Subject: research drone with tiltable rotors

Dear design office,

Our university flight laboratory needs a small four-rotor drone whose rotors can each be tilted in two directions. Students will use it to test control laws in which the craft pushes sideways without leaning, or leans without moving. We and our partner laboratories would take five a year.

In the air, each rotor must swing 90 degrees each way from level about both of its tilt axes, and make a quarter turn in 0.3 s. We want to keep our 6 x 4.5 inch three-blade propellers (152 mm across, 15 mm hub, 5 mm bore), because we have data for them: 9.8 N of thrust at 21,000 rpm for 0.11 N m. Each rotor must reach that 9.8 N. The craft must weigh less than 2 kg without its tether, so that it can lift twice its own weight, and stay within a 750 mm square whichever way the rotors point, to pass our cage door.

Power comes from our ground supply: 16 V through a two-core tether with a QS8 plug, behind a 90 A fuse and a stop button. If the radio link is lost, the rotors must stop.

It flies indoors in a dry, netted hall and stands on a hard floor between flights. Landings will sometimes be rough. Students must be able to change a leg or a complete rotor unit with hand tools. Rotor vibration must not spoil the gyroscope's readings.

This is a middle-priced instrument: we'll pay for good function, but not for show or for costly tooling. I take it that you have what any small unmanned-aircraft firm has: machining, moulding and casting suppliers, composite and sheet work, several kinds of printing, welding, circuit-board makers and the hobby and industrial parts trade.

Kind regards,
Flight Control Laboratory

The designer's answer:

**What the rotors ask of the craft**

Four rotors at 9.8 N give 39 N. The weight budget is 1.6 kg, so hover takes 1.6 × 9.81 / 4 = 3.9 N from each, 40 % of full thrust.

Thrust must not load the tilt drives, so both tilt axes and the rotor axis cross at one point, the gimbal centre. Besides the rings' own inertia, three loads remain:

- Rotor drag. With the inner axis at 90 degrees, the rotor's axis lies along the outer axis and its 0.11 N m falls on the outer drive.
- Imbalance. An inner servo with its horn is 35 g at 124 mm from the outer axis: 0.035 × 9.81 × 0.124 = 0.04 N m. The bearing housing opposite roughly balances the servo's saddles.
- Gyroscopic torque. Counting the propeller's 5 g as rods and the motor bell's 19 g at its rim, inertia is about 1.5 × 10⁻⁵ kg m². At 2,200 rad/s, with a tilt of 7.5 rad/s, that gives 0.25 N m on the other tilt axis, briefly.

**Layout choices**

| Question | Chosen | Alternative, and why it loses |
|---|---|---|
| Holding a rotor | Two nested rings, each carried at both ends | A bracket on one side must stand outside the blade tips, 84 mm from the centre: 9.8 N × 84 mm = 0.8 N m on one servo's output bearing |
| Carrying the modules | Arms on the diagonals, modules between them | A fork for each module needs eight long tines; four arms each carry the ends of two neighbours |
| Driving the tilt | Servo directly on each axis | A belt adds pulleys, play and mass, and could gain speed only by giving up torque |
| Isolating the gyroscope | Rubber under each module | A soft mount under a 6 g flight controller would be bridged by its nine leads |
| Power to the moving motors | Free cable loops | The travel is only half a turn, so slip rings for three motor phases would be wasted mass |

**Sizing from the propeller outward**

The blades reach 76 mm radius and the hoop's inner radius is 82 mm. The turning inner ring reaches 96 mm at its spoke heads; the middle ring's inner radius is 102 mm, which leaves 6 mm. The inner servo and its lead sweep about 148 mm inboard. With gimbal centres 220 mm from the middle of the craft, they pass about 10 mm from the centre plates' 62 mm waist. Outboard, a module reaches 121 mm, so the craft spans 2 × (220 + 121) = 682 mm.

The tilt axes stand 135 mm above the floor. The tether's socket ends 96 mm up, which leaves room for its plug and bend.

**Tilt drives and pivots**

Each axis has a 32 g servo: 0.5 N m at stall, 0.17 N m in steady use, 430 deg/s unloaded. The outer axis needs 0.11 + 0.04 = 0.15 N m steadily at worst, and at most 0.40 N m with the gyroscopic peak. The steady load is just inside the servo's rating. The peak leaves 0.1 N m below stall for the rings' inertia, which isn't worked out yet, so the torque isn't shown to be enough. The inner axis always lies square to the rotor's axis, so it carries no drag; its main load is the gyroscopic peak of 0.25 N m.

The far end of each axis turns in an 8 × 16 × 5 mm ball bearing on a hollow aluminium stub axle. Half the thrust, 4.9 N, acts 12 mm from the face of the axle's socket: 59 N mm on a section modulus of 34 mm³ is under 2 MPa. The bearing seat is one closed ring in one half of its housing, so the tolerance of the clamped sheet can't alter the fit.

**Arms that twist when neighbours disagree**

Half of a module's thrust reaches the dampers 50 mm to one side of an arm. Equal neighbours cancel; one rotor alone twists the arm with 4.9 N × 50 mm = 0.25 N m. An open channel 20 × 10 mm has a torsion constant of about 75 mm⁴. Closed with a floor it has about 3,000 mm⁴, so the arm is a closed box, and the cables run inside it. I estimate 0.7 degrees of twist for each 0.1 N m.

At full thrust an arm carries 9.8 N about 261 mm out. The two centre plates take the root moment as a couple: 9.8 × 161 / 25 = 63 N in each plate.

**Pieces, materials and processes for five craft a year**

No piece repays a mould at this volume.

| Pieces | Material and process | What it asks of the shape |
|---|---|---|
| Centre and corner plates, floating plates, half rings, hoops, spokes, motor seats | FR4 sheet, 2, 2.4 or 3.2 mm, drilled and routed | Flat pieces, relieved inside corners where a square edge must seat |
| Arms, legs | PA12, powder printed | Closed duct and windows need no supports |
| Servo saddles, clamps, blocks, bearing housings | ABS, filament printed | A flat face to print on, but for the housings, whose bulges need support, as do the flanges and noses of clamps and blocks; axle sockets and bearing seats bored afterwards |
| Stub axles, propeller adapters, spinners | Aluminium 6061-T6, turned | Round profiles |
| Power board, servo board | FR4 circuit boards | Power board with four heavy copper layers |

Carbon sheet would be stiffer for its mass, but it is dearer and conducts beside open circuit boards. The middle ring is 3.2 mm thick and latticed. It is made as two identical halves, one turned over, joined by the inner servo's saddles and the bearing housing. Hoop, four spokes and motor seat are bonded with epoxy.

**Motors and supply**

A 2000 rpm/V motor gives 4.8 mN m an ampere. Full thrust takes 0.11 / 0.0048 = 23 A in its windings, about 25 A with the no-load current, and 20 A from the supply, where the speed controllers are limited. Four motors and 4 A for the servo regulator make 84 A, through a plug rated at 110 A. Each branch has its own fuse. Neighbouring rotors turn opposite ways, and clockwise ones have left-hand spinner threads, so drag tightens every spinner.

**Cables past the pivots**

The motor cable follows a spoke, loops 60 mm past the inner bearing and 90 mm past the outer one, then enters the arm. It is tied at both ends of each loop. I estimate that the loops would have to exceed 70 and 135 mm to reach a blade. The inner servo's lead crosses the outer bearing too.

**Assembly and service**

Bottom plate, arms, power board and top plate go together first, then corner plates, legs and electronics. Each module is built aside and snapped on to eight dampers; slack twine through each pair holds it if they let go. Propellers go on last.

To change a module, cut its ties and lacing, unplug two servos and the motor, and pull the dampers out. The motor's plug is reached through a window in the top plate and passes the port in the arm. A leg comes off with two screws.

**Check against the brief**

| Target | Verdict |
|---|---|
| 90 degrees each way, both axes, in the air | Missed: the servo's 180 degrees leave no reserve, and the 25-tooth spline can put the centre up to 3.6 degrees off, even when the horn is turned end for end to find the nearer fit. One side then reaches only 86.4 degrees, so all eight servos must give way to a type with at least 2 × (90 + 3.6) = 187.2 degrees of travel |
| Quarter turn in 0.3 s | Missed at worst: 0.21 s unloaded, but 0.15 N m slows an outer servo to about 430 × (1 − 0.15 / 0.5) = 301 deg/s, so 0.30 s, to which the rings' inertia adds. The new type must also be faster under that load, by a margin to be worked out from the inertia and timed on the craft, and strong enough for the gyroscopic torque, which grows with the tilt's speed; it may cost current and mass |
| Existing propellers | Met: 5 mm stud, 16 mm flange, 6 mm from blade tip to hoop in plan |
| 9.8 N a rotor | To be tested on the craft. It needs 0.11 N m; the motor gives 0.12 N m at peak but 0.095 N m steadily, so full thrust is for bursts |
| Under 2 kg | To be weighed with the new servos: the budget is 1.6 kg, but with every print counted solid I estimate 1.84 kg, which leaves 20 g more for each of the eight |
| 750 mm square | Met: 682 mm |
| 16 V, 90 A fuse, QS8 | Plug met with the present servos: 84 A at most, of 110 A. Fuse not shown: only 6 A are left for the error of the speed controllers' current limiters, which must be counted before release; to be summed again for the new type |
| Rotors stop on radio loss | To be tested: set in the flight controller |
| Gyroscope undisturbed | To be tested |
| Rough landings | To be tested |
| Leg changed with hand tools | Met: two screws |
| Rotor unit changed with hand tools | To be tested: the motor's plug, 13 × 5 mm, must be drawn through a duct of 16.8 × 6 mm beside the servo leads |
| Middle price | Not costed |

Trade-offs, of which the first and the last stay open:

- On the floor, an inner servo touches down when its side is some 57 degrees low (138.5 sin 57° + 33.2 cos 57° = 134 mm, of 135 mm). So the flight controller is to hold the outer tilts within 50 degrees of level, which leaves 7 mm, until a switch on the transmitter frees them in the air. The pilot sets it back before landing, and the flight controller restores the limit itself if the radio link is lost. These settings aren't in the model yet. The stop button cuts the servos too, so a craft stopped in the air with its tilts freed may land on an inner servo. To prevent that, the legs must grow by more than 148 − 135 = 13 mm, plus what the dampers yield; otherwise we must ask you whether you can live with a broken servo.
- A middle ring bends by an estimated 1 mm in hover and 3 mm at full thrust, and the dampers yield too. The servos' potentiometers see neither.
- Unfilled PA12 arms are less stiff than glass-filled mouldings would be.
- There are no brakes, so without power only the friction of the servos' gears holds the rings.
- The dampers are sold for plates up to 3 mm and sit in 3.2 mm floating plates. Before release, either these plates must be thinned to 3 mm round the holes or a damper for 3.2 mm be found; their grip needs a trial.

The model that follows still carries the 180-degree servos. Both their travel and their speed fall short of what you asked, so we won't release the craft for building until a better servo has been chosen and drawn in.

design.py (build123d, millimetres) builds the pieces and their assembly, and ends with product, the parts list, where each made piece names the folder of its shop programs. Its other words: bodies: what moves as one, the first standing still; joins: how the copies of a body hold; joints: a tree, each at 0 in the pose drawn; cables: drawn only; order: each copy with the way it comes from, and how far; show: about six seconds of the product at work; yearly: how many are made in a year; spec: the ratings, loads, sizes and flows of such a product; drives: what moves each axis; balances: it walks, flies, swims or balances. Part 1 of 3:

FILE: design.py
"""Research quadrotor: four rotors, each in a servo-driven two-axis gimbal on rubber dampers."""

import math
from collections import defaultdict

from build123d import *


# ---- layout
MODULE_R = 220  # body centre to gimbal centre
AXIS_Z = 135  # tilt axes above the floor
MODULES = {  # bearing round the body, outer tilt, inner tilt, hand of the propeller
    "right": (0, 36, 35, "CCW"),  # neighbours turn opposite ways, so that their drag torques cancel
    "back": (90, 31, -45, "CW"),
    "left": (180, 36, -41, "CCW"),
    "front": (270, 47, 45, "CW"),
}
TILT_RANGE = 90  # each way from level; on the floor an inner servo grounds when its side is 57 down
BLADE_PHASE = 32
THRUST = 9.8  # newtons from one rotor at full power

# ---- sheet, prints and fasteners
SHEET, MEDIUM_SHEET, THIN_SHEET = 3.2, 2.4, 2
HALF = SHEET / 2
SLOT_PLAY = 0.3  # for the sheet's thickness and the cut; epoxy fills it
ROUTER_R = 0.6  # inside corners; those that take a square edge are relieved
WALL = 1.3  # printed shells
PLAY = 0.2  # printed fits
M3, M3_CLEAR, M3_HEAD_BORE, M3_BOSS = 3, 3.4, 6, 8
INSERT_D, INSERT_L, LONG_INSERT_L = 4, 4, 6
TAPPING_D, TAPPING_PILOT, TAPPING_CLEAR, HORN_SCREW_L, EAR_SCREW_L = 2.2, 1.75, 2.4, 8, 9.5
LEAD_IN = 0.4

# ---- centre plates, arms and legs; x runs along the arm
ARM_ANGLES = (45, 135, 225, 315)
ARM_FOOT_Z, ARM_UNDER_Z, ARM_TOP_Z = 100, 113, 123
BOTTOM_Z, DECK_Z = ARM_FOOT_Z - THIN_SHEET, ARM_TOP_Z + THIN_SHEET
PLATE_LOBE = [(81, 23), (111, 23), (129, 7)]
PLATE_WAIST = 62
PLATE_HUB, PLATE_SPOKE, PLATE_BAND = 18.5, 10, 4.5
DECK_WINDOW_END, FLOOR_WINDOW_END = [(77, PLATE_SPOKE / 2), (77, 23)], [(105, PLATE_SPOKE / 2), (79, 19), (75, 23)]
DECK_LOBE_WINDOW, DECK_EYE = [(84, 10.5), (93, 13), (95, 18.5), (107, 18.5), (108, 8), (118, 7.5), (124.5, 4)], 13
FLOOR_LOBE = [(81, 23), (112, 6.5), (129, 6)]
ROOT_SCREWS = [(87, 17), (87, -17), (113, 13.5), (113, -13.5)]
FOOT_SCREWS = [(110, 0), (124, 0)]
ARM_W, ARM_WALL, ARM_RIB = 20, 2, 1.6  # width; top and floor; sides and ribs
ARM_ROOT, ARM_COLUMN, ARM_FLARE_END, ARM_BULKHEAD, ARM_END = 80, 106, 130, 245, 277
ARCH_FOOT, ARCH_END, ARCH_R, ARCH_BEAD, COLUMN_STEP = 113, 132, 19, 1.5, 0.5
DUCT_MOUTH, PORT_L, PORT_W = 104, 19, 14  # the motor's plug passes
FLANGE_Z, FLANGE_W = 117, 46
PAD_X, PAD_D, PAD_TOP_Z = 302, 48, 116.5
CORNER_SCREWS, CORNER_EAR_D, CORNER_EAR_Z = [(259, 15), (259, -15)], M3_BOSS, 109
LEG_SCREWS, LEG_SPIGOT_D, LEG_SPIGOT_Z = [(284, 0), (315, 0)], 8, PAD_TOP_Z - PLAY
LEG_SLOT_L = 9  # the inner spigot locates a leg; the outer one stands in a slot along the arm
LEG_W = 9.5
LEG_BACK = [(321, ARM_UNDER_Z), (319, 88), (311.5, 55), (301.5, 28), (290, 0)]
LEG_FRONT = [(286.5, 0), (293, 20), (297.5, 45), (298, 66), (295, 88), (286, 103), (270, 109.3), (248, 111.6)]
LEG_WINDOW_BACK = [(315.5, 108), (314.3, 88), (308.7, 61.5)]
LEG_WINDOW_FRONT = [(301.3, 61.5), (299.2, 84), (294.8, 97), (290, 108)]
LEG_LOW_WINDOW = [(307.8, 58), (300.7, 58), (299.6, 42), (295.4, 22), (303, 43)]
LEG_EYE = (287, 106.3)

# ---- dampers and floating plates; x is along the radius, y along the outer tilt axis
DAMPERS = [(44, 142), (31, 156.5)]
DAMPER_BALL, DAMPER_FLANGE, DAMPER_NECK, DAMPER_LIP = 19, 16.5, 10, 2
CORNER_TOP_Z = PAD_TOP_Z + MEDIUM_SHEET
DAMPER_GAP = AXIS_Z - HALF - CORNER_TOP_Z
CORNER_EDGE, CORNER_ARC_AT, CORNER_R = 134, 143, 129.5
CORNER_NOTCH_W, CORNER_NOTCH_END, CORNER_WEB = 43, 171.5, 6  # the servo sways 3 each way on its dampers
CORNER_WINDOW = [(207, CORNER_NOTCH_END + CORNER_WEB), (258, CORNER_NOTCH_END + CORNER_WEB), (251, 196), (240, 212), (230.5, 221), (207, 198.5)]
WING = [(50, 134.5), (52, 137), (52, 146), (37, 163), (31, 166.5)]
WING_WINDOW = [(13, 144.5), (19.5, 144.5), (20, 137.5), (36.5, 137.5), (36.5, 147.5), (26, 149), (22, 156.5), (13, 156.5)]

# ---- servo unit; y runs along its axis from the horn's outer face, z is up
OUTER_HORN_AT, INNER_HORN_AT = 124.5, 98.5  # from the gimbal centre
SERVO_W, SERVO_TOP, SERVO_BOTTOM, SERVO_FRONT, SERVO_BACK = 19.2, 11, -26, 8, 43.8
SERVO_MID = (SERVO_TOP + SERVO_BOTTOM) / 2
EAR_FRONT, EAR_BACK, EAR_X, EAR_Z, EAR_TIP, EAR_HOLE = 16, 18.5, 4.2, 14.8, 18, 3
SPLINE_D, SPLINE_TEETH = 5.9, 25  # 25T hobby servo spline, M3 centre screw
HORN_HOLE_X, HORN_TIP_R, HORN_ROOT_R, HORN_T, HORN_HUB_T, HORN_WEB, HORN_SUNK = 20, 3.5, 4.5, 2, 4.5, 1.2, 1
SADDLE_W, SADDLE_FRONT, SADDLE_BACK, SADDLE_TOP, SADDLE_ARCH, SADDLE_FLOOR = 37, 12, 40, 18.2, 12, 2.4
ARCH_TOP, BRIDGE_BACK, BRIDGE_PLAY = 10.1, 33.5, 0.3
SERVO_SLOT = SERVO_W / 2 + PLAY
POST_X, POST_YS = 14.2, (16, 36)
POSTS = [(side * POST_X, y) for side in (1, -1) for y in POST_YS]
POST_L = -2 * SERVO_MID  # the two saddles are alike about the servo's middle

# ---- pivots; y runs along the axis from the middle of the bearing
OUTER_BEARING_AT, INNER_BEARING_AT = 147, 110.5  # from the gimbal centre
BEARING_BORE, BEARING_RING, BEARING_D, BEARING_W = 8, 10.6, 16, 5  # ball bearing 688
AXLE_COLLAR, AXLE_FLANGE_T, AXLE_SEAT, AXLE_SPIGOT, AXLE_BORE = 10, 1.2, 12, 9, 6
AXLE_SOCKET, AXLE_SLIP = AXLE_SPIGOT + 0.5, 0.02  # the socket is bored to the bearing's bore, H7
WASHER_D, WASHER_T = 9, 0.8
NOSE_D, SHOULDER_D, SEAM = 12, 13, 0.2
SEAT_RING_D, SEAT_ROOM = 20, 0.3  # closed ring round the bearing, bored H7, and its room in the cap
BULGE, BULGE_EDGE = [(14.4, 5), (12.5, 11.5), (8.7, 14)], 0.7  # radius and width of the steps round a bearing
RING_HOUSING_W, RING_HOUSING_H, RING_HOUSING_X = 19.5, 9.2, 22.5
PLATE_HOUSING_L, PLATE_HOUSING_H, PLATE_HOUSING_FRONT, PLATE_HOUSING_BACK = 39, 7, -10.5, 7
PLATE_HOUSING_SCREWS = [(15.3, -1.5), (-15.3, -1.5)]
PLATE_HOUSING_SEAT = 4.6
HOUSING_BOSS = 11  # half the width that passes through the sheet

# ---- middle ring; x points outboard, y along the outer tilt axis
RING_IN, RING_OUT, RING_WIDE_IN, RING_WIDE_OUT, RING_WIDE_SPAN = 103, 115.8, 102, 119, 31
RING_NOTCH = (-106, 28.5)
RING_BACK = [(-58.5, 101.5), (-88, 83), (-119, 58.5), (-131, 45.5), (-136, 34), (-138.3, 22), (-139, SERVO_SLOT)]
RING_BAYS = [
    [(-95.5, 74), (-115.5, 57), (-90.5, 63.5)],
    [(-116, 53), (-90, 59.5), (-98, 46.5)],
    [(-123, 50.5), (-132, 37), (-103, 44.8)],
    [(-127, 35), (-103.5, 32.8), (-100.5, 42.2)],
    [(-132.8, 30), (-135, 19.5), (-125, 22.5)],
    [(-129, 30.5), (-114, 30), (-122, 24.3)],
    [(-109.5, 28.5), (-109.5, 19.5), (-119, 22.5)],
]
RING_EYES = [(113.5, 123.5), (113.8, 128), (115, 132.8), (116.8, 137.8), (107.6, 125.5), (107.8, 130.3), (108.3, 135.3), (109.3, 140.5)]
RING_WEB, RING_RAIL = 2, 2.4
RING_RUN = (RING_IN + RING_OUT) / 2  # where the cables lie
CLAMP_R, CLAMP_W, CLAMP_H, CLAMP_X, CLAMP_SEAT = 110.8, 18.5, 8, 16.4, 5.6
NECK_W = 15  # of the axle clamp
WINDOW_L, WINDOW_W, HORN_WINDOW_Y, AXLE_WINDOW_Y = 12, 3.5, 105.5, 109  # windows in the clamps
FLANGE_L, FLANGE_H, HORN_BOSS = 49, 11, 6

# ---- inner ring; x is the inner tilt axis, z the rotor axis
HOOP_IN, HOOP_OUT, HOOP_Z, HOOP_SLOT, HOOP_NOTCH = 82, 93, 6, 5.5, 0.8
HOOP_MID, HOOP_TOP_Z = (HOOP_IN + HOOP_OUT) / 2, HOOP_Z + MEDIUM_SHEET
SPOKE_ANGLES = (30, 150, 210, 330)
SPOKE_ROOT, SPOKE_TIP, SPOKE_DEPTH, SPOKE_WEB, SPOKE_BAYS = (25, -30), (84, -5.7), 10, 1.7, 13
SPOKE_SLOPE = math.degrees(math.atan2(SPOKE_TIP[1] - SPOKE_ROOT[1], SPOKE_TIP[0] - SPOKE_ROOT[0]))
SEAT_D, SEAT_Z, SEAT_NOTCH = 50, -23, 2
BLOCK_R, BLOCK_W, BLOCK_Z, BLOCK_X = 88, 17, -8, 13.4
TIE_BAR_AT, TIE_BAR_W = 82.6, 6.6  # in the axle block's floor, for the motor's cable

# ---- rotor
MOTOR_HOLES = [(8, 0), (-8, 0), (0, 9.5), (0, -9.5)]  # 16 x 19 motor base
MOTOR_FOOT_D, MOTOR_FOOT_T, MOTOR_NECK_D, MOTOR_SHAFT = 30, 3.5, 17, 4
BELL_D, BELL_Z0, BELL_Z1, BELL_CAN, BELL_TOP_D = 34, -11, 7, 1, 23
STATOR_D, STATOR_L, STATOR_Z, STATOR_TUBE = 28, 6.5, -7, 9
SHAFT_FLAT, SHAFT_END = 1.6, 21
ADAPTER_Z, ADAPTER_D, ADAPTER_FLANGE_D, ADAPTER_FLANGE_Z, ADAPTER_BORE_L = 13, 13, 16, 24, 9.5
SET_SCREW_Z, STUD_D, STUD_PITCH, STUD_THREAD_L, STUD_END = 17.5, 5, 0.8, 9, 45.5  # M5 propeller stud
PROP_Z, PROP_HUB_T, PROP_HUB_D, PROP_D, PROP_PITCH = 27, 7.5, 15, 152, 114
BLADE = [(5, 8, 3), (16, 12, 2.3), (30, 16, 1.9), (45, 16.5, 1.6), (60, 14.5, 1.3), (PROP_D / 2 - 0.2, 11, 1)]  # radius, chord, thickness
SPINNER_Z = PROP_Z + PROP_HUB_T
SPINNER_D, SPINNER_BAND, SPINNER_L, SPINNER_TIP, SPINNER_EDGE = 19, 7, 27, 2, 0.8
SPINNER_STEP, SPINNER_WAIST = 0.4, (6, 17.5)
SPINNER_RECESS_D, SPINNER_RECESS, SPINNER_THREAD_L, SPINNER_DRILL_L = 12, 5, 12.5, 18  # from the seat
TOMMY_Z, TOMMY_D = 13.5, 3

STACK_PITCH, BOARD_T, POWER_BOARD_T = 30.5, 1.6, 2  # 30.5 flight controller pattern
STANDOFF_DEPTH, STANDOFF_STUD, STANDOFF_AF, M3_PITCH = 5.3, 6, 5.5, 0.5
DECK_POST_L, SPACER_L, SPACER_D, SPACER_EDGE = 12, 8, 6, 0.2
STACK = [(sx * STACK_PITCH / 2, sy * STACK_PITCH / 2) for sx in (1, -1) for sy in (1, -1)]
POWER_BOARD, CONTROLLER, SERVO_BOARD, BOARD_R, BOARD_HOLE = 56, 36, 49, 3, 3.2
POWER_Z, CONTROLLER_Z = ARM_FOOT_Z + POST_L, DECK_Z + DECK_POST_L
POWER_TOP_Z, SERVO_BOARD_Z = POWER_Z + POWER_BOARD_T, CONTROLLER_Z + BOARD_T + SPACER_L
BOARD_POST_L = ARM_TOP_Z - POWER_TOP_Z  # four posts tie both plates and the power board together round the tether's plug
HEADER_X, HEADER_PITCH, HEADER_PLUGS, HEADER_BAR, HEADER_PIN, PLUG_L = -19.5, 2.54, 8, 2.5, 0.64, 9  # 2.54 servo headers
COUPLING, COUPLING_X, COUPLING_DEPTH = (9, 4, 13), -4, 7  # socket of a servo's extension lead, under a corner plate's web
COUPLING_Y, COUPLING_Z = CORNER_NOTCH_END + COUPLING[0] / 2, PAD_TOP_Z - AXIS_Z - COUPLING[1] / 2
RECEIVER_AT, RECEIVER, SATELLITE_AT, SATELLITE, TAPE_T = (13.5, 3), (22, 43, 6), (-5, 1), (11, 26, 4), 2.4
COMPASS_X, COMPASS, COMPASS_ARM = 299.5, (14, 12, 3), 315
SOCKET, SOCKET_PIN_X, SOCKET_PIN_D, TETHER_TIE_Y = (29, 14, 19), 7, 6, -13  # QS8 plug, 8 mm contacts
REGULATOR = (18, 40, 7)
ESC_X, ESC = 67, (30, 13.5, 5.5)
MOTOR_PLUG, MOTOR_PLUG_NOSE = (11, 13, 5), (5, 11, 3.6)  # MR30, three poles
POWER_SOCKET, POWER_PLUG, POWER_PLUG_NOSE, POWER_PITCH, POWER_PIN_AT = (9, 10.2, 5.2), (10, 10.2, 5), (5, 8.6, 3.6), 5, 6.5  # XT30, two poles
SIGNAL_PLUG, RIBBON_PLUG, SIGNAL_SOCKET_L, SIGNAL_SOCKET_H = (2, 6, 2.8), (2, 14, 2.8), 4.4, 3  # JST SH, four and twelve ways
SIGNAL_PORTS = {  # on the flight controller: bearing of the edge, place along it
    **{f"rotor {angle}": (angle + 45, -7) for angle in ARM_ANGLES},
    "compass": (0, 0), "receiver": (0, 7), "satellite": (90, 0), "supply": (90, 7),
}
RIBBON_PORT, SIGNAL_Z = (270, 3.5), CONTROLLER_Z + BOARD_T + SIGNAL_SOCKET_H / 2
LACING_W, LACING_T, LACING_ROOM = 2, 0.4, 2.4  # twine round the cables
HOUSING_LACING_AT, NECK_LACING_Y, PLATE_LACING_X = -9, 122, 1  # the first in degrees round the middle ring

LOW = (Align.CENTER, Align.CENTER, Align.MIN)


# ======================================================================== helpers
def polar(radius, angle):
    return radius * math.cos(math.radians(angle)), radius * math.sin(math.radians(angle))


def on_circle(radius, x):
    return x, math.sqrt(radius**2 - x**2)


def turned(point, angle):
    x, y = polar(1, angle)
    return point[0] * x - point[1] * y, point[0] * y + point[1] * x


def both_sides(points):
    """Half an outline beside the x axis, completed by its mirror image."""
    return [*points, *[(x, -y) for x, y in reversed(points) if y]]


def truss(nodes, web):
    """The triangular openings of a Warren truss whose bars, web wide, zigzag through the nodes."""
    triangles = []
    for a, b, c in zip(nodes, nodes[1:], nodes[2:]):
        sides = math.dist(b, c), math.dist(c, a), math.dist(a, b)
        centre = [sum(s * p[i] for s, p in zip(sides, (a, b, c))) / sum(sides) for i in (0, 1)]
        inradius = abs((b[0] - a[0]) * (c[1] - a[1]) - (b[1] - a[1]) * (c[0] - a[0])) / sum(sides)
        keep = 1 - web / 2 / inradius
        triangles.append([tuple(o + (v - o) * keep for o, v in zip(centre, p)) for p in (a, b, c)])
    return triangles


def rounded(polygons, radius):
    """A sketch of polygons with round corners."""
    with BuildSketch() as sketch:
        for corners in polygons:
            area = sum(a[0] * b[1] - a[1] * b[0] for a, b in zip(corners, [*corners[1:], corners[0]]))
            Polygon(*(corners if area > 0 else corners[::-1]), align=None)
        fillet(sketch.vertices(), radius)
    return sketch.sketch


def reliefs(corners):
    """Router cuts into the corners of a notch, so that a square edge seats in it."""
    with Locations(*corners):
        Circle(ROUTER_R, mode=Mode.SUBTRACT)


def at_corners(sketch, corners):
    return [v for v in sketch.vertices() if any(math.dist((v.X, v.Y), c) < 0.01 for c in corners)]


def spoke_notches(radius, depth):
    half = (THIN_SHEET + SLOT_PLAY) / 2
    with Locations(*[Rot(0, 0, angle) * Pos(radius, 0) for angle in SPOKE_ANGLES]):
        Rectangle(2 * depth, 2 * half, mode=Mode.SUBTRACT)
    reliefs([turned((radius - depth, side * (half - ROUTER_R / 2)), angle) for angle in SPOKE_ANGLES for side in (1, -1)])


def bow(radius, x, width):
    """A round-ended band that follows a ring across the y axis."""
    with BuildSketch() as sketch:
        SlotArc(Edge.make_three_point_arc(on_circle(radius, x), (0, radius), on_circle(radius, -x)), width)
    return sketch.sketch


def bow_ends(radius, x):
    return [on_circle(radius, x), on_circle(radius, -x)]


def layer(sketch, z0, z1, mode=Mode.ADD):
    extrude(Pos(0, 0, z0) * sketch, amount=z1 - z0, dir=(0, 0, 1), mode=mode)


def block(x0, x1, y0, y1, z0, z1, mode=Mode.ADD):
    with Locations(((x0 + x1) / 2, (y0 + y1) / 2, (z0 + z1) / 2)):
        Box(abs(x1 - x0), abs(y1 - y0), abs(z1 - z0), mode=mode)


def posts(points, d, z0, z1, mode=Mode.ADD):
    with Locations(*[(x, y, (z0 + z1) / 2) for x, y in points]):
        Cylinder(d / 2, abs(z1 - z0), mode=mode)


def holes(points, d, z0, z1):
    posts(points, d, z0, z1, Mode.SUBTRACT)


def rods(d, y0, y1, points=((0, 0),), mode=Mode.ADD):
    """Cylinders along y, through points (x, z)."""
    with Locations(*[(x, (y0 + y1) / 2, z) for x, z in points]):
        Cylinder(d / 2, abs(y1 - y0), rotation=(90, 0, 0), mode=mode)


def bores(d, y0, y1, points=((0, 0),)):
    rods(d, y0, y1, points, Mode.SUBTRACT)


def insert_holes(points, z0, z1, length=INSERT_L):
    """Seats for inserts, pressed in at z0, with room for the screws' tips as far as z1."""
    holes(points, INSERT_D, z0, z0 + math.copysign(length, z1 - z0))
    holes(points, M3_CLEAR, z0, z1)


def screw_holes(points, z0, seat, z1):
    """Clearance holes from z0, counterbored from z1 down to the heads' seat."""
    holes(points, M3_CLEAR, z0, z1)
    holes(points, M3_HEAD_BORE, seat, z1)


def lathe(profile):
    """Revolves (radius, z) corners about z."""
    with BuildSketch(Plane.XZ) as section:
        Polygon(*profile, align=None)
    revolve(section.sketch, Axis.Z)


def spline_section(play=0.0):
    with BuildSketch() as sketch:
        Polygon(*[polar(SPLINE_D / 2 - 0.3 * (k % 2) + play, 180 * k / SPLINE_TEETH) for k in range(2 * SPLINE_TEETH)], align=None)
    return sketch.sketch


def horn_outline(play=0.0):
    with BuildSketch() as sketch:
        tip, root = HORN_TIP_R + play, HORN_ROOT_R + play
        Polygon(*both_sides([(HORN_HOLE_X, tip), (0, root), (-HORN_HOLE_X, tip)]), align=None)
        with Locations((HORN_HOLE_X, 0), (-HORN_HOLE_X, 0)):
            Circle(tip)
    return sketch.sketch


def along_y(sketch, y0, y1, mode=Mode.ADD):
    extrude(Plane.XZ.offset(-y0) * sketch, amount=y1 - y0, dir=(0, 1, 0), mode=mode)


# ======================================================================== routed from sheet
def centre_plate(lobe, window_end):
    """Four lobes on the diagonals, each on a spoke from the hub, with a window between each two."""
    corners = both_sides(lobe)[::-1]
    waist = Edge.make_three_point_arc(turned(corners[0], 45), (PLATE_WAIST, 0), turned(corners[-1], -45))
    spoke_end = [turned((x, -y), 45) for x, y in window_end]
    with BuildSketch() as window:
        Polygon(*both_sides([(PLATE_HUB, PLATE_HUB - PLATE_SPOKE / math.sqrt(2)), *spoke_end])[::-1], align=None)
        with Locations(waist.arc_center):
            Circle(waist.radius + PLATE_BAND, mode=Mode.SUBTRACT)
        fillet(window.vertices(), 2)
    with BuildSketch() as sketch:
        with BuildLine():
            for angle in ARM_ANGLES:
                Polyline(*[turned(p, angle) for p in corners])
                ThreePointArc(turned(corners[-1], angle), polar(PLATE_WAIST, angle + 45), turned(corners[0], angle + 90))
        make_face()
        fillet(sketch.vertices(), 3)
        with PolarLocations(0, len(ARM_ANGLES)):
            add(window.sketch, mode=Mode.SUBTRACT)
    return sketch.sketch


def round_the_arms(points):
    return [turned(p, angle) for angle in ARM_ANGLES for p in points]


def make_top_plate():
    with BuildPart() as plate:
        with BuildSketch():
            add(centre_plate(PLATE_LOBE, DECK_WINDOW_END))
            add(rounded([[turned(p, angle) for p in both_sides(DECK_LOBE_WINDOW)] for angle in ARM_ANGLES], 2.5), mode=Mode.SUBTRACT)
            Circle(DECK_EYE, mode=Mode.SUBTRACT)
        extrude(amount=THIN_SHEET)
        holes(round_the_arms(ROOT_SCREWS) + STACK, M3_CLEAR, 0, THIN_SHEET)
    return plate.part


def make_bottom_plate():
    with BuildPart() as plate:
        with BuildSketch():
            add(centre_plate(FLOOR_LOBE, FLOOR_WINDOW_END))
            RectangleRounded(SOCKET[0] + 2 * SLOT_PLAY, SOCKET[1] + 2 * SLOT_PLAY, 1.5, mode=Mode.SUBTRACT)  # guides the tether's plug
            with Locations((0, TETHER_TIE_Y)):  # the tether is strapped here, so that its pull doesn't reach the plug
                SlotOverall(8, 3, mode=Mode.SUBTRACT)
        extrude(amount=THIN_SHEET)
        holes(round_the_arms(FOOT_SCREWS) + STACK, M3_CLEAR, 0, THIN_SHEET)
    return plate.part


def make_corner_plate():
    """Quarter ring on an arm's pad, with a notch for a servo at each end; about the body centre."""
    slot, notch = ARM_W / 2 + PLAY, CORNER_NOTCH_W / 2
    tip = CORNER_ARC_AT + CORNER_R
    side = [
        turned((ARM_END + PLAY, -slot), 45), turned((231, -slot), 45), (167.5, 143), (167.5, CORNER_EDGE), (182, CORNER_EDGE),
        (MODULE_R - notch, 151), (MODULE_R - notch, CORNER_NOTCH_END), (MODULE_R + notch, CORNER_NOTCH_END), (MODULE_R + notch, 151),
        (258, CORNER_EDGE), (tip, CORNER_EDGE), (tip, CORNER_ARC_AT),
    ]
    swap = lambda points: [(y, x) for x, y in points]
    seats = [(MODULE_R + s * x, y) for x, y in DAMPERS for s in (1, -1)]
    with BuildPart() as plate:
        with BuildSketch() as outline:
            with BuildLine():
                Polyline(*swap(side[::-1]), *side)
                RadiusArc(side[-1], side[-1][::-1], -CORNER_R)
            make_face()
            fillet([v for v in outline.vertices() if abs(min(v.X, v.Y) - CORNER_EDGE) < 0.01], 6)
            fillet(at_corners(outline, side[6:8] + swap(side[6:8])), 2)
            reliefs([side[0], side[0][::-1]])
            add(rounded([CORNER_WINDOW, swap(CORNER_WINDOW)], 2), mode=Mode.SUBTRACT)
        extrude(amount=MEDIUM_SHEET)
        holes(seats + swap(seats), DAMPER_NECK, 0, MEDIUM_SHEET)
        holes([turned(p, 45) for p in LEG_SCREWS + CORNER_SCREWS], M3_CLEAR, 0, MEDIUM_SHEET)
    return plate.part


def make_servo_wing():
    """Floating plate on one side of an outer servo; about the gimbal centre."""
    with BuildPart() as wing:
        with BuildSketch():
            add(rounded([[(SERVO_SLOT, WING[0][1]), *WING, (SERVO_SLOT, WING[-1][1])]], 1.5))
            add(rounded([WING_WINDOW], 2), mode=Mode.SUBTRACT)
        extrude(amount=SHEET)
        holes(DAMPERS, DAMPER_NECK, 0, SHEET)
        holes([(POST_X, OUTER_HORN_AT + y) for y in POST_YS], M3_CLEAR, 0, SHEET)
    return wing.part


def make_bearing_plate():
    """Floating plate under an outer pivot; about the gimbal centre."""
    slot, slot_end = HOUSING_BOSS + PLAY, OUTER_BEARING_AT + PLATE_HOUSING_BACK + PLAY
    side = [(slot, slot_end), (slot, WING[0][1]), *WING]
    window = [(20.5, 137.5), (36.5, 137.5), (36.5, 147.5), (26, 149), (20.5, 154)]
    across = lambda points: [(-x, y) for x, y in reversed(points)]
    with BuildPart() as plate:
        with BuildSketch():
            add(rounded([side + across(side)], ROUTER_R))
            add(rounded([window, across(window), [(-20, 157.7), (20, 157.7), (22.5, 163), (-22.5, 163)]], 1.5), mode=Mode.SUBTRACT)
        extrude(amount=SHEET)
        holes(DAMPERS + across(DAMPERS), DAMPER_NECK, 0, SHEET)
        holes([(x, OUTER_BEARING_AT + y) for x, y in PLATE_HOUSING_SCREWS], M3_CLEAR, 0, SHEET)
    return plate.part


def make_middle_half_ring():
    """Two of these, one turned over, are joined by the inner servo's saddles and the inner bearing housing."""
    first, last, end, inset = 90 - RING_WIDE_SPAN, 90 + RING_WIDE_SPAN, HOUSING_BOSS + PLAY, RING_RAIL - RING_WEB / 2
    zigzag = lambda inside, outside, start, step, count: [polar(outside - inset if k % 2 else inside + inset, start + step * k) for k in range(count)]
    bays = truss(zigzag(RING_IN, RING_OUT, 15.5, 3.1, 15), RING_WEB)
    bays += truss(zigzag(RING_WIDE_IN, RING_WIDE_OUT, 59.5, 3.2, 7), RING_WEB) + truss(zigzag(RING_WIDE_IN, RING_WIDE_OUT, 120.5, -3.2, 7), RING_WEB)
    with BuildPart() as ring:
        with BuildSketch() as outline:
            with BuildLine():
                Line(on_circle(RING_IN, end)[::-1], on_circle(RING_OUT, end)[::-1])
                RadiusArc(on_circle(RING_OUT, end)[::-1], polar(RING_OUT, first), -RING_OUT)
                Line(polar(RING_OUT, first), polar(RING_WIDE_OUT, first + 0.8))
                RadiusArc(polar(RING_WIDE_OUT, first + 0.8), polar(RING_WIDE_OUT, last - 1.6), -RING_WIDE_OUT)
                Line(polar(RING_WIDE_OUT, last - 1.6), RING_BACK[0])
                for k in (0, 2, 4):
                    ThreePointArc(*RING_BACK[k : k + 3])
                Polyline(RING_BACK[-1], (RING_NOTCH[0], SERVO_SLOT), RING_NOTCH, (-101, RING_NOTCH[1]))
                ThreePointArc((-101, RING_NOTCH[1]), polar(RING_IN + 0.8, 143), polar(RING_IN, last + 0.5))
                Line(polar(RING_IN, last + 0.5), polar(RING_WIDE_IN, last))
                RadiusArc(polar(RING_WIDE_IN, last), polar(RING_WIDE_IN, first), RING_WIDE_IN)
                Line(polar(RING_WIDE_IN, first), polar(RING_IN, first - 0.5))
                RadiusArc(polar(RING_IN, first - 0.5), on_circle(RING_IN, end)[::-1], RING_IN)
            make_face()
            fillet(at_corners(outline, [polar(RING_OUT, first), RING_NOTCH, polar(RING_IN, last + 0.5), polar(RING_IN, first - 0.5)]), ROUTER_R)
            add(rounded(bays + RING_BAYS, 0.8), mode=Mode.SUBTRACT)
            add(rounded([[tuple(c + d for c, d in zip(polar(r, a), polar(3.4, a + 120 * k + (r > 110) * 180))) for k in range(3)] for r, a in RING_EYES], 1.2), mode=Mode.SUBTRACT)
            with Locations((0, CLAMP_R - 0.8)):  # under the clamp
                RectangleRounded(21, 9.5, 3, mode=Mode.SUBTRACT)
        extrude(amount=SHEET)
        holes([*bow_ends(CLAMP_R, CLAMP_X), on_circle(INNER_BEARING_AT, RING_HOUSING_X)[::-1], *[(-INNER_HORN_AT - y, POST_X) for y in POST_YS]], M3_CLEAR, 0, SHEET)
        holes([(109, 16), (-124.5, 15.3)], 5.5, 0, SHEET)  # under the housing and the saddle
    return ring.part


def make_hoop():
    slots = [(side + 37.5 + 15 * k, 4.8) for side in (0, 180) for k in range(8)]
    slots += [(side + way * 20.5, 4.5) for side in (0, 180) for way in (1, -1)]
    with BuildPart() as hoop:
        with BuildSketch():
            Circle(HOOP_OUT)
            Circle(HOOP_IN, mode=Mode.SUBTRACT)
            for centre, span in slots:
                SlotArc(Edge.make_three_point_arc(*[polar(HOOP_MID, centre + k * span) for k in (-1, 0, 1)]), HOOP_SLOT, mode=Mode.SUBTRACT)
            spoke_notches(HOOP_OUT, HOOP_NOTCH)
        extrude(amount=MEDIUM_SHEET)
        holes([turned(p, a) for p in bow_ends(BLOCK_R, BLOCK_X) for a in (90, -90)], M3_CLEAR, 0, MEDIUM_SHEET)
        holes([turned(p, a) for p in bow_ends(HOOP_MID, 4.4) for a in (90, -90)], 5, 0, MEDIUM_SHEET)
    return hoop.part


def make_spoke():
    """x along the radius, y along the rotor axis. Both forks open inward: one push seats them on hoop and motor seat."""
    length = math.dist(SPOKE_ROOT, SPOKE_TIP)
    at = lambda along, across: tuple(o + v for o, v in zip(SPOKE_ROOT, turned((along, across), SPOKE_SLOPE)))
    edge, rail = SPOKE_DEPTH / 2, SPOKE_DEPTH / 2 - 0.85
    seat_x, seat_low = SEAT_D / 2 - SEAT_NOTCH, SEAT_Z - THIN_SHEET - SLOT_PLAY
    hoop_x, hoop_top = HOOP_OUT - HOOP_NOTCH, HOOP_TOP_Z + SLOT_PLAY
    head, hook = HOOP_OUT + 2.3, HOOP_TOP_Z + 3
    nodes = [at(2 + (length - 2) * k / (SPOKE_BAYS - 1), rail if k % 2 == 0 else -rail) for k in range(SPOKE_BAYS)]
    nodes += [(91.2, -6), (89.5, 4.8)]
    with BuildPart() as spoke:
        with BuildSketch() as outline:
            with BuildLine():
                Polyline(
                    (head, 3), (head, hook), (HOOP_IN - 1.5, hook), (HOOP_IN - 1.5, hoop_top), (hoop_x, hoop_top), (hoop_x, HOOP_Z), (HOOP_IN + 0.5, HOOP_Z),
                    at(length - 2, edge), at(5, edge), (seat_x + 2, SEAT_Z + 2.2), (seat_x - 5, SEAT_Z + 2.2), (seat_x - 5, SEAT_Z), (seat_x, SEAT_Z),
                    (seat_x, seat_low), (15, seat_low), (15, seat_low - 3), at(-3, -edge), at(length + 1, -edge),
                )
                ThreePointArc(at(length + 1, -edge), (93.2, -4.6), (head, 3))
            make_face()
            fillet(at_corners(outline, [at(length - 2, edge), at(5, edge)]), 1)
            reliefs([(hoop_x - ROUTER_R / 2, z) for z in (hoop_top, HOOP_Z)] + [(seat_x - ROUTER_R / 2, z) for z in (SEAT_Z, seat_low)])
            add(rounded(truss(nodes, SPOKE_WEB), 0.7), mode=Mode.SUBTRACT)
        extrude(amount=THIN_SHEET)
    return spoke.part


def make_motor_seat():
    with BuildPart() as seat:
        with BuildSketch():
            Circle(SEAT_D / 2)
            Circle(3.5, mode=Mode.SUBTRACT)  # room for the shaft's end
            spoke_notches(SEAT_D / 2, SEAT_NOTCH)
        extrude(amount=THIN_SHEET)
        holes(MOTOR_HOLES, M3_CLEAR, 0, THIN_SHEET)
        holes([polar(20.5, 48 + a) for a in (0, 84, 180, 264)], 3, 0, THIN_SHEET)
        holes([polar(10.5, 45 + 90 * k) for k in range(4)], 7.5, 0, THIN_SHEET)  # cooling air
    return seat.part


# ======================================================================== printed
def make_arm():
    """A closed box with the cables inside: 0.1 N m twists it 0.7 deg."""
    side, inside, floor, web = ARM_W / 2, ARM_W / 2 - ARM_RIB, ARM_UNDER_Z + ARM_WALL, ARM_TOP_Z - ARM_WALL
    with BuildPart() as arm:
        with BuildSketch(Plane.XY.offset(ARM_UNDER_Z)) as flange:
            with BuildLine():
                for s in (1, -1):
                    Polyline((ARM_ROOT, s * 11), (ARM_ROOT, s * FLANGE_W / 2), (111, s * FLANGE_W / 2), (114, s * 19))
                    ThreePointArc((114, s * 19), (120.5, s * 12.7), (ARM_FLARE_END, s * side))
                ThreePointArc((ARM_ROOT, 11), (ARM_ROOT + 12, 0), (ARM_ROOT, -11))
                Line((ARM_FLARE_END, side), (ARM_FLARE_END, -side))
            make_face()
            fillet(flange.vertices().group_by(Axis.X)[0], 3)
        extrude(amount=ARM_TOP_Z - ARM_UNDER_Z)
        with BuildSketch(Plane.XZ):
            with BuildLine():
                Polyline((ARM_FLARE_END, ARM_UNDER_Z), (ARM_ROOT, ARM_UNDER_Z), (ARM_ROOT, FLANGE_Z), (ARM_COLUMN + 4, FLANGE_Z))
                RadiusArc((ARM_COLUMN + 4, FLANGE_Z), (ARM_FLARE_END, ARM_UNDER_Z), 50)
            make_face()
        extrude(amount=FLANGE_W, both=True, mode=Mode.SUBTRACT)
        with BuildSketch(Plane.XZ):  # beam and the arched column under its root
            with BuildLine():
                Polyline((ARCH_FOOT, ARM_FOOT_Z), (ARM_COLUMN, ARM_FOOT_Z), (ARM_COLUMN, 111))
                RadiusArc((ARM_COLUMN, 111), (ARM_COLUMN - 6, FLANGE_Z), -6)
                Polyline((ARM_COLUMN - 6, FLANGE_Z), (ARM_COLUMN - 6, ARM_TOP_Z), (260, ARM_TOP_Z), (ARM_END, CORNER_TOP_Z), (ARM_END, PAD_TOP_Z), (ARM_END + 6, PAD_TOP_Z), (ARM_END + 6, ARM_UNDER_Z), (ARCH_END, ARM_UNDER_Z))
                RadiusArc((ARCH_END, ARM_UNDER_Z), (ARCH_FOOT, ARM_FOOT_Z), -ARCH_R)
            make_face()
        extrude(amount=side, both=True)
        with BuildSketch() as cheek:  # sunk between the beam and a bead round the arch
            with BuildLine():
                Polyline((ARCH_FOOT - ARCH_BEAD, ARM_FOOT_Z), (ARM_COLUMN - 6, ARM_FOOT_Z), (ARM_COLUMN - 6, ARM_UNDER_Z), (ARCH_END - 9, ARM_UNDER_Z))
                RadiusArc((ARCH_END - 9, ARM_UNDER_Z), (ARCH_FOOT - ARCH_BEAD, ARM_FOOT_Z), -ARCH_R - ARCH_BEAD)
            make_face()
        for y in (-side, side - COLUMN_STEP):
            along_y(cheek.sketch, y, y + COLUMN_STEP, Mode.SUBTRACT)
        posts([(PAD_X, 0)], PAD_D, ARM_UNDER_Z, PAD_TOP_Z)
        for x, y in CORNER_SCREWS:
            block(x - CORNER_EAR_D / 2, x + CORNER_EAR_D / 2, 0, y, ARM_UNDER_Z, PAD_TOP_Z)
        posts(CORNER_SCREWS, CORNER_EAR_D, CORNER_EAR_Z, PAD_TOP_Z)
        block(ARM_ROOT, ARM_BULKHEAD, -inside, inside, floor, web, Mode.SUBTRACT)  # duct, with a mouth at the root and a port at its end
        block(ARM_ROOT, DUCT_MOUTH, -inside, inside, ARM_FOOT_Z, ARM_TOP_Z, Mode.SUBTRACT)
        layer(rounded([both_sides([(ARM_BULKHEAD, PORT_W / 2), (ARM_BULKHEAD - PORT_L, PORT_W / 2)])], 4), ARM_UNDER_Z, floor, Mode.SUBTRACT)
        block(ARM_ROOT, ARCH_END, COLUMN_STEP - inside, inside - COLUMN_STEP, ARM_FOOT_Z, ARM_UNDER_Z, Mode.SUBTRACT)
        block(FOOT_SCREWS[0][0] - ARM_RIB / 2, FOOT_SCREWS[0][0] + ARM_RIB / 2, -inside, inside, ARM_FOOT_Z, ARM_UNDER_Z)  # ties the cheeks to the boss
        layer(rounded(truss([(ARM_BULKHEAD + 1 + 10 * k, (side - 1.2) * (-1) ** k) for k in range(4)], ARM_RIB), 1), floor, ARM_TOP_Z, Mode.SUBTRACT)  # ribbed end
        pocket = [(91.5, side), (91.5, 21.3), (108.5, 21.3), (108.5, side)]
        layer(rounded([pocket, [(x, -y) for x, y in pocket]], 1), FLANGE_Z, ARM_TOP_Z, Mode.SUBTRACT)
        posts(FOOT_SCREWS, M3_BOSS, ARM_FOOT_Z, ARM_UNDER_Z)
        with BuildSketch() as windows:
            with Locations((PAD_X, 0)):
                Circle(PAD_D / 2 - 2.5)
                Rectangle(PAD_D, ARM_W - 2, mode=Mode.SUBTRACT)
            fillet(windows.vertices(), 2)
        layer(windows.sketch, ARM_UNDER_Z, PAD_TOP_Z, Mode.SUBTRACT)
        with BuildSketch() as spigot_seats:
            with Locations(LEG_SCREWS[0]):
                Circle((LEG_SPIGOT_D + PLAY) / 2)
            with Locations(LEG_SCREWS[1]):
                SlotOverall(LEG_SLOT_L, LEG_SPIGOT_D + PLAY)
        layer(spigot_seats.sketch, ARM_UNDER_Z, PAD_TOP_Z, Mode.SUBTRACT)
        insert_holes(CORNER_SCREWS, PAD_TOP_Z, CORNER_EAR_Z, LONG_INSERT_L)
        insert_holes(ROOT_SCREWS, ARM_TOP_Z, ARM_FOOT_Z)
        insert_holes(FOOT_SCREWS, ARM_FOOT_Z, ARM_UNDER_Z)
    return arm.part


def make_leg():
    """A moulding, printed."""
    with BuildPart() as leg:
        with BuildSketch(Plane.XZ):
            with BuildLine():
                Spline(*LEG_BACK)
                Line(LEG_BACK[-1], LEG_FRONT[0])
                Spline(*LEG_FRONT)
                Polyline(LEG_FRONT[-1], (LEG_FRONT[-1][0], ARM_UNDER_Z), LEG_BACK[0])
            make_face()
        extrude(amount=LEG_W / 2, both=True)
        fillet([e for e in leg.edges() if e.geom_type == GeomType.BSPLINE and e.center().X > 303], 1.4)
        chamfer(leg.edges().group_by(Axis.Z)[0], 0.6)
        with BuildSketch(Plane.XZ) as windows:
            with BuildLine():
                Spline(*LEG_WINDOW_BACK)
                Line(LEG_WINDOW_BACK[-1], LEG_WINDOW_FRONT[0])
                Spline(*LEG_WINDOW_FRONT)
                Line(LEG_WINDOW_FRONT[-1], LEG_WINDOW_BACK[0])
            make_face()
            fillet(windows.vertices().group_by(Axis.Y)[-1], 3.5)
            fillet(windows.vertices().group_by(Axis.Y)[0], 1.5)
            add(rounded([LEG_LOW_WINDOW], 0.4))
        extrude(amount=LEG_W, both=True, mode=Mode.SUBTRACT)
        bores(2.5, -LEG_W, LEG_W, [LEG_EYE])
        with BuildSketch(Plane.XZ):  # groove down the back
            Polygon((319.3, 107), (316.4, 80), (323, 80), (323, 107), align=None)
        extrude(amount=1.5, both=True, mode=Mode.SUBTRACT)
        posts(LEG_SCREWS, LEG_SPIGOT_D, ARM_UNDER_Z, LEG_SPIGOT_Z)  # stand in the arm's pad
        chamfer(leg.edges().group_by(Axis.Z)[-1], LEAD_IN)
        insert_holes(LEG_SCREWS, LEG_SPIGOT_Z, LEG_SPIGOT_Z - LONG_INSERT_L - 1, LONG_INSERT_L)
    return leg.part


def make_saddle():
    """Straddles one end of a servo on four legs; the servo's ear is screwed to its bridge."""
    side, middle, under = SADDLE_W / 2, (SADDLE_FRONT + SADDLE_BACK) / 2, SERVO_TOP + BRIDGE_PLAY
    skin = SADDLE_TOP - WALL
    with BuildPart() as saddle:
        for s in (1, -1):
            block(s * SERVO_SLOT, s * side, SADDLE_FRONT, SADDLE_BACK, HALF, SADDLE_TOP)
        block(-SERVO_SLOT, SERVO_SLOT, EAR_BACK, BRIDGE_BACK, under, SADDLE_TOP)
        with BuildSketch(Plane.YZ) as arch:
            Polygon((middle - SADDLE_ARCH / 2, 0), (middle + SADDLE_ARCH / 2, 0), (middle + SADDLE_ARCH / 2, ARCH_TOP), (middle - SADDLE_ARCH / 2, ARCH_TOP), align=None)
            fillet(arch.vertices().group_by(Axis.Y)[-1], 2)
        extrude(amount=side, both=True, mode=Mode.SUBTRACT)
        for s in (1, -1):  # pockets, open toward the servo
            block(s * 7, s * (side - WALL), middle - SADDLE_ARCH / 2, middle + SADDLE_ARCH / 2, under - 2, skin, Mode.SUBTRACT)
            for y in POST_YS:
                block(s * SERVO_SLOT, s * POST_X, y - 2.7, y + 2.7, HALF + SADDLE_FLOOR, skin, Mode.SUBTRACT)
        block(-7, 7, EAR_FRONT + EAR_SCREW_L + 0.5, middle + SADDLE_ARCH / 2, under, skin, Mode.SUBTRACT)
        block(-1.5, 1.5, EAR_BACK + WALL, middle, under, skin, Mode.SUBTRACT)
        screw_holes(POSTS, HALF, HALF + SADDLE_FLOOR, SADDLE_TOP)  # sunk screw heads
        bores(TAPPING_PILOT, EAR_BACK, BRIDGE_BACK, [(EAR_X, EAR_Z), (-EAR_X, EAR_Z)])
    return saddle.part


def clamp_shell():
    """Half a clamp on the middle ring, hollow toward the sheet."""
    layer(bow(CLAMP_R, CLAMP_X, CLAMP_W), HALF, CLAMP_H)
    layer(bow(CLAMP_R, CLAMP_X, CLAMP_W - 2 * WALL), HALF, CLAMP_H - WALL, Mode.SUBTRACT)
    posts(bow_ends(CLAMP_R, CLAMP_X), M3_BOSS + 0.6, HALF, CLAMP_H)


def clamp_window(y0, y1):
    block(-WINDOW_L / 2, WINDOW_L / 2, y0 - WINDOW_W / 2, y1 + WINDOW_W / 2, CLAMP_H - WALL, CLAMP_H, Mode.SUBTRACT)


def horn_flange(y0, face):
    """Takes the horn's arm in a pocket whose floor is at face."""
    with BuildSketch() as outline:
        RectangleRounded(FLANGE_L, FLANGE_H, 2.5)
    along_y(outline.sketch, y0, face + HORN_SUNK)
    along_y(horn_outline(PLAY), face, face + HORN_SUNK, Mode.SUBTRACT)
    with BuildSketch() as pockets:  # behind the horn
        with Locations((10.8, 0), (-10.8, 0)):
            SlotOverall(12, 5.5)
    along_y(pockets.sketch, y0 + WALL, face, Mode.SUBTRACT)


def horn_holes(face, y0):
    bores(TAPPING_PILOT, face + HORN_T - HORN_SCREW_L - 0.6, face, [(HORN_HOLE_X, 0), (-HORN_HOLE_X, 0)])
    bores(M3_HEAD_BORE + PLAY, y0, face)  # way in for the horn's centre screw


def axle_socket(face, y0):
    """Takes an axle's spigot at face, and behind it the insert for the axle's screw."""
    bores(BEARING_BORE, face - AXLE_SOCKET, face)
    with Locations(Location((0, face, 0), (90, 0, 0))):
        Cone(BEARING_BORE / 2 + LEAD_IN, BEARING_BORE / 2, LEAD_IN, align=LOW, mode=Mode.SUBTRACT)
    bores(INSERT_D, face - AXLE_SOCKET - INSERT_L, face)
    bores(M3_CLEAR, y0, face)


def make_clamp_cap():
    with BuildPart() as cap:
        clamp_shell()
        clamp_window(HORN_WINDOW_Y, AXLE_WINDOW_Y)
        screw_holes(bow_ends(CLAMP_R, CLAMP_X), HALF, CLAMP_SEAT, CLAMP_H)
    return cap.part


def make_horn_clamp():
    back = CLAMP_R + CLAMP_W / 2 + PLAY
    with BuildPart() as clamp:
        clamp_shell()
        horn_flange(back, OUTER_HORN_AT)
        with BuildSketch(Plane.XY.offset(HALF)):  # joins the flange to the curved shell
            with Locations((0, back - 2.5)):
                Rectangle(44, 5)
            add(bow(CLAMP_R, CLAMP_X, CLAMP_W - WALL), mode=Mode.SUBTRACT)
        extrude(amount=FLANGE_H / 2 - HALF)
        with BuildSketch() as bosses:  # for the horn's screws, clear of ring and cap
            with Locations((HORN_HOLE_X, back - 1.5), (-HORN_HOLE_X, back - 1.5)):
                Rectangle(HORN_BOSS, 3)
            add(bow(CLAMP_R, CLAMP_X, CLAMP_W + 2 * PLAY), mode=Mode.SUBTRACT)
            Circle(RING_WIDE_OUT + SLOT_PLAY, mode=Mode.SUBTRACT)
        layer(bosses.sketch, -HORN_BOSS / 2, HORN_BOSS / 2)
        clamp_window(HORN_WINDOW_Y, HORN_WINDOW_Y)
        horn_holes(OUTER_HORN_AT, CLAMP_R - CLAMP_W)
        insert_holes(bow_ends(CLAMP_R, CLAMP_X), HALF, CLAMP_H)
    return clamp.part


def make_axle_clamp():
    back, face = CLAMP_R + CLAMP_W / 2 + PLAY, OUTER_BEARING_AT - AXLE_SEAT
    with BuildPart() as clamp:
        clamp_shell()
        block(-NECK_W / 2, NECK_W / 2, back - 4, back + 3.8, HALF, CLAMP_H)
        block(-NECK_W / 2, NECK_W / 2, back, back + 3.8, -CLAMP_H, HALF)
        block(-6.5, 6.5, back + 3.8, back + 6.8, -6.5, 6.5)
        rods(NOSE_D, back + 6.8, face)
        for s in (1, -1):  # grooves between the neck's ribs
            for z in (-3, 3):
                block(s * 5.8, s * NECK_W / 2, back + 1.2, back + 6.8, z - 1, z + 1, Mode.SUBTRACT)
        clamp_window(AXLE_WINDOW_Y, AXLE_WINDOW_Y)
        axle_socket(face, back)
        insert_holes(bow_ends(CLAMP_R, CLAMP_X), HALF, CLAMP_H)
    return clamp.part


def block_shell():
    """Hollow block under the hoop, whose outer edge stands against a lip."""
    layer(bow(BLOCK_R, BLOCK_X, BLOCK_W), BLOCK_Z, HOOP_Z + 1.2)
    holes([(0, 0)], 2 * (HOOP_OUT + PLAY), HOOP_Z, HOOP_Z + 1.2)
    layer(bow(BLOCK_R, BLOCK_X, BLOCK_W - 3), BLOCK_Z + WALL, HOOP_Z, Mode.SUBTRACT)
    posts(bow_ends(BLOCK_R, BLOCK_X), M3_BOSS, BLOCK_Z, HOOP_Z)


def make_horn_block():
    with BuildPart() as part:
        block_shell()
        horn_flange(95, INNER_HORN_AT)
        for s in (1, -1):  # bosses for the horn's screws
            block(s * (HORN_HOLE_X - HORN_BOSS / 2), s * (HORN_HOLE_X + HORN_BOSS / 2), 90.8, 95.5, -HORN_BOSS / 2, HORN_BOSS / 2)
        horn_holes(INNER_HORN_AT, BLOCK_R - BLOCK_W)
        insert_holes(bow_ends(BLOCK_R, BLOCK_X), HOOP_Z, BLOCK_Z)
    return part.part


def make_axle_block():
    face = INNER_BEARING_AT - AXLE_SEAT
    with BuildPart() as part:
        block_shell()
        back = face - AXLE_SOCKET - INSERT_L
        block(-M3_BOSS / 2, M3_BOSS / 2, back, 95.5, BLOCK_Z, M3_BOSS / 2)
        rods(NOSE_D - 0.4, face - AXLE_SOCKET - WALL, face)
        block(-3.5, 3.5, face - AXLE_SOCKET - WALL, 95.5, 0, HOOP_Z)
        axle_socket(face, back)
        for s in (1, -1):  # slots for the lacing
            block(s * TIE_BAR_W / 2, s * (TIE_BAR_W / 2 + 1.5), TIE_BAR_AT - 1.3, TIE_BAR_AT + 1.3, BLOCK_Z, BLOCK_Z + WALL, Mode.SUBTRACT)
        insert_holes(bow_ends(BLOCK_R, BLOCK_X), HOOP_Z, BLOCK_Z)
    return part.part

def bearing_bulge(y, z0):
    """The stepped round that stands out of a housing half above z0."""
    with BuildPart() as bulge:
        for radius, width in BULGE:
            with BuildPart():
                rods(2 * radius, y - width / 2, y + width / 2)
                chamfer(edges().filter_by(GeomType.CIRCLE), BULGE_EDGE)
        split(bisect_by=Plane.XY.offset(z0))
    return bulge.part


def bearing_seat(y, y0, y1):
    """The whole seat is one closed ring of the housing, so that the sheet's thickness doesn't change its fit. The bearing enters from y0."""
    front = y - BEARING_W / 2
    rods(SEAT_RING_D, front, y + BEARING_W / 2)
    bores(BEARING_D + 2 * SEAT_ROOM, y0, front)
    bores(BEARING_D, front, y + BEARING_W / 2 + PLAY)
    with Locations(Location((0, front, 0), (-90, 0, 0))):
        Cone(BEARING_D / 2 + SEAT_ROOM, BEARING_D / 2, SEAT_ROOM, align=LOW, mode=Mode.SUBTRACT)
    bores(SHOULDER_D, y, y1)


def seat_cover(y, y0, y1):
    """Room in a cap for the housing's ring, between two shoulders that shut the bearing in."""
    half = BEARING_W / 2 + SEAT_ROOM
    bores(SEAT_RING_D + 2 * SEAT_ROOM, y - half, y + half)
    block(-HOUSING_BOSS, HOUSING_BOSS, y - half, y + half, 0, HALF, Mode.SUBTRACT)
    bores(SHOULDER_D, y0, y1)


def ring_housing_half(inner_lip):
    """Closes round the inner bearing and the ends of both half rings; about the gimbal centre."""
    y, outside = INNER_BEARING_AT, INNER_BEARING_AT + RING_HOUSING_W / 2
    layer(bow(y, RING_HOUSING_X, RING_HOUSING_W), SEAM, RING_HOUSING_H)
    layer(bow(y, RING_HOUSING_X, RING_HOUSING_W - 2 * WALL), SEAM, RING_HOUSING_H - WALL, Mode.SUBTRACT)
    block(-HOUSING_BOSS - 1, HOUSING_BOSS + 1, y - 4.5, y + 4.5, SEAM, RING_HOUSING_H)
    posts(bow_ends(y, RING_HOUSING_X), M3_BOSS + 0.6, HALF, RING_HOUSING_H)
    add(bearing_bulge(y, RING_HOUSING_H - WALL))
    for s in (1, -1):  # beds for the half rings
        with BuildSketch() as bed:
            Circle(RING_OUT + PLAY)
            if inner_lip:
                Circle(RING_IN - PLAY, mode=Mode.SUBTRACT)
            with Locations((s * (HOUSING_BOSS + 20), y)):
                Rectangle(40, 40, mode=Mode.INTERSECT)
        layer(bed.sketch, 0, HALF, Mode.SUBTRACT)
    with BuildSketch() as window:
        RectangleRounded(17.5, 11.5, 4)
    along_y(window.sketch, y + 6, outside + 1, Mode.SUBTRACT)


def make_ring_housing():
    """Slides on to its bearing from outside, over the half rings."""
    with BuildPart() as half:
        ring_housing_half(inner_lip=False)
        bearing_seat(INNER_BEARING_AT, INNER_BEARING_AT - RING_HOUSING_W, INNER_BEARING_AT + 6)
        insert_holes(bow_ends(INNER_BEARING_AT, RING_HOUSING_X), HALF, RING_HOUSING_H)
    return half.part


def make_ring_housing_cap():
    with BuildPart() as half:
        ring_housing_half(inner_lip=True)
        seat_cover(INNER_BEARING_AT, INNER_BEARING_AT - RING_HOUSING_W, INNER_BEARING_AT + 6)
        screw_holes(bow_ends(INNER_BEARING_AT, RING_HOUSING_X), HALF, CLAMP_SEAT, RING_HOUSING_H)
    return half.part


def plate_housing_half():
    """Lies on the bearing plate, with a boss through its slot; about the bearing."""
    side, front, back = PLATE_HOUSING_L / 2, PLATE_HOUSING_FRONT, PLATE_HOUSING_BACK
    layer(rounded([[(-side, front), (side, front), (side, back), (-side, back)]], 3), HALF, PLATE_HOUSING_H)
    pocket = [(HOUSING_BOSS + 1, front + WALL), (side - WALL, front + WALL), (side - WALL, back - WALL), (HOUSING_BOSS + 1, back - WALL)]
    for s in (1, -1):  # pockets
        layer(rounded([[(s * x, y) for x, y in pocket]], 1.7), HALF, PLATE_HOUSING_H - WALL, Mode.SUBTRACT)
    posts(PLATE_HOUSING_SCREWS, M3_BOSS, HALF, PLATE_HOUSING_H)
    block(-HOUSING_BOSS, HOUSING_BOSS, front, back - 0.4, SEAM, HALF)
    add(bearing_bulge(-1, PLATE_HOUSING_H - WALL))


def make_plate_housing():
    """Slides on to its bearing from outside."""
    with BuildPart() as half:
        plate_housing_half()
        with BuildPart():  # hood over the bearing's way in
            rods(BEARING_D + 2 * (SEAT_ROOM + WALL), PLATE_HOUSING_FRONT, 0)
            split(bisect_by=Plane.XY.offset(HALF))
        bearing_seat(0, PLATE_HOUSING_FRONT, PLATE_HOUSING_BACK - 1)
        insert_holes(PLATE_HOUSING_SCREWS, HALF, PLATE_HOUSING_H)
    return half.part


def make_plate_housing_cap():
    with BuildPart() as half:
        plate_housing_half()
        seat_cover(0, PLATE_HOUSING_FRONT, PLATE_HOUSING_BACK - 1)
        screw_holes(PLATE_HOUSING_SCREWS, HALF, PLATE_HOUSING_SEAT, PLATE_HOUSING_H)
    return half.part


# ======================================================================== turned
def axle_profile():
    """(radius, z) from the spigot's end; the middle of the bearing is z = 0. The spigot takes the bending, the screw only holds it in."""
    fit, flange, collar, shoulder = (BEARING_BORE - AXLE_SLIP) / 2, NOSE_D / 2, AXLE_COLLAR / 2, BEARING_W / 2
    start, step, end = -AXLE_SEAT - AXLE_SPIGOT, AXLE_FLANGE_T - AXLE_SEAT, shoulder - PLAY
    return [
        (fit - LEAD_IN, start), (fit, start + LEAD_IN), (fit, -AXLE_SEAT), (flange, -AXLE_SEAT),
        (flange, step), (collar, step), (collar, -shoulder), (fit, -shoulder), (fit, end - LEAD_IN), (fit - LEAD_IN, end),
    ]


def make_stub_axle():
    profile = axle_profile()
    with BuildPart() as axle:
        lathe([(AXLE_BORE / 2, profile[0][1]), *profile, (AXLE_BORE / 2, profile[-1][1])])
    return axle.part


def adapter_profile():
    body, flange, stud = ADAPTER_D / 2, ADAPTER_FLANGE_D / 2, STUD_D / 2
    return [(body - LEAD_IN, ADAPTER_Z), (body, ADAPTER_Z + LEAD_IN), (body, ADAPTER_FLANGE_Z), (flange - 0.8, ADAPTER_FLANGE_Z), (flange, ADAPTER_FLANGE_Z + 0.8), (flange, PROP_Z), (stud, PROP_Z), (stud, STUD_END - 0.6), (stud - 0.6, STUD_END)]


def make_prop_adapter():
    with BuildPart() as adapter:
        lathe([(0, ADAPTER_Z), *adapter_profile(), (0, STUD_END)])
        holes([(0, 0)], MOTOR_SHAFT, ADAPTER_Z, ADAPTER_Z + ADAPTER_BORE_L)
        bores(M3, 0, ADAPTER_D, [(0, SET_SCREW_Z)])
    return adapter.part


def make_spinner():
    with BuildPart() as spinner:
        with BuildSketch(Plane.XZ):
            with BuildLine():
                Polyline((SPINNER_TIP / 2, SPINNER_L), (0, SPINNER_L), (0, 0), (SPINNER_D / 2 - SPINNER_EDGE, 0), (SPINNER_D / 2, SPINNER_EDGE), (SPINNER_D / 2, SPINNER_BAND), (SPINNER_D / 2 - SPINNER_STEP, SPINNER_BAND))
                ThreePointArc((SPINNER_D / 2 - SPINNER_STEP, SPINNER_BAND), SPINNER_WAIST, (SPINNER_TIP / 2, SPINNER_L))
            make_face()
        revolve(axis=Axis.Z)
        holes([(0, 0)], SPINNER_RECESS_D, 0, SPINNER_RECESS)
        holes([(0, 0)], STUD_D, 0, SPINNER_THREAD_L)
        holes([(0, 0)], STUD_D - STUD_PITCH, 0, SPINNER_DRILL_L)
        bores(TOMMY_D, -SPINNER_D, SPINNER_D, [(0, TOMMY_Z)])
    return spinner.part


def make_left_hand_adapter():
    """Differs only in the hand of its stud's thread."""
    return make_prop_adapter()
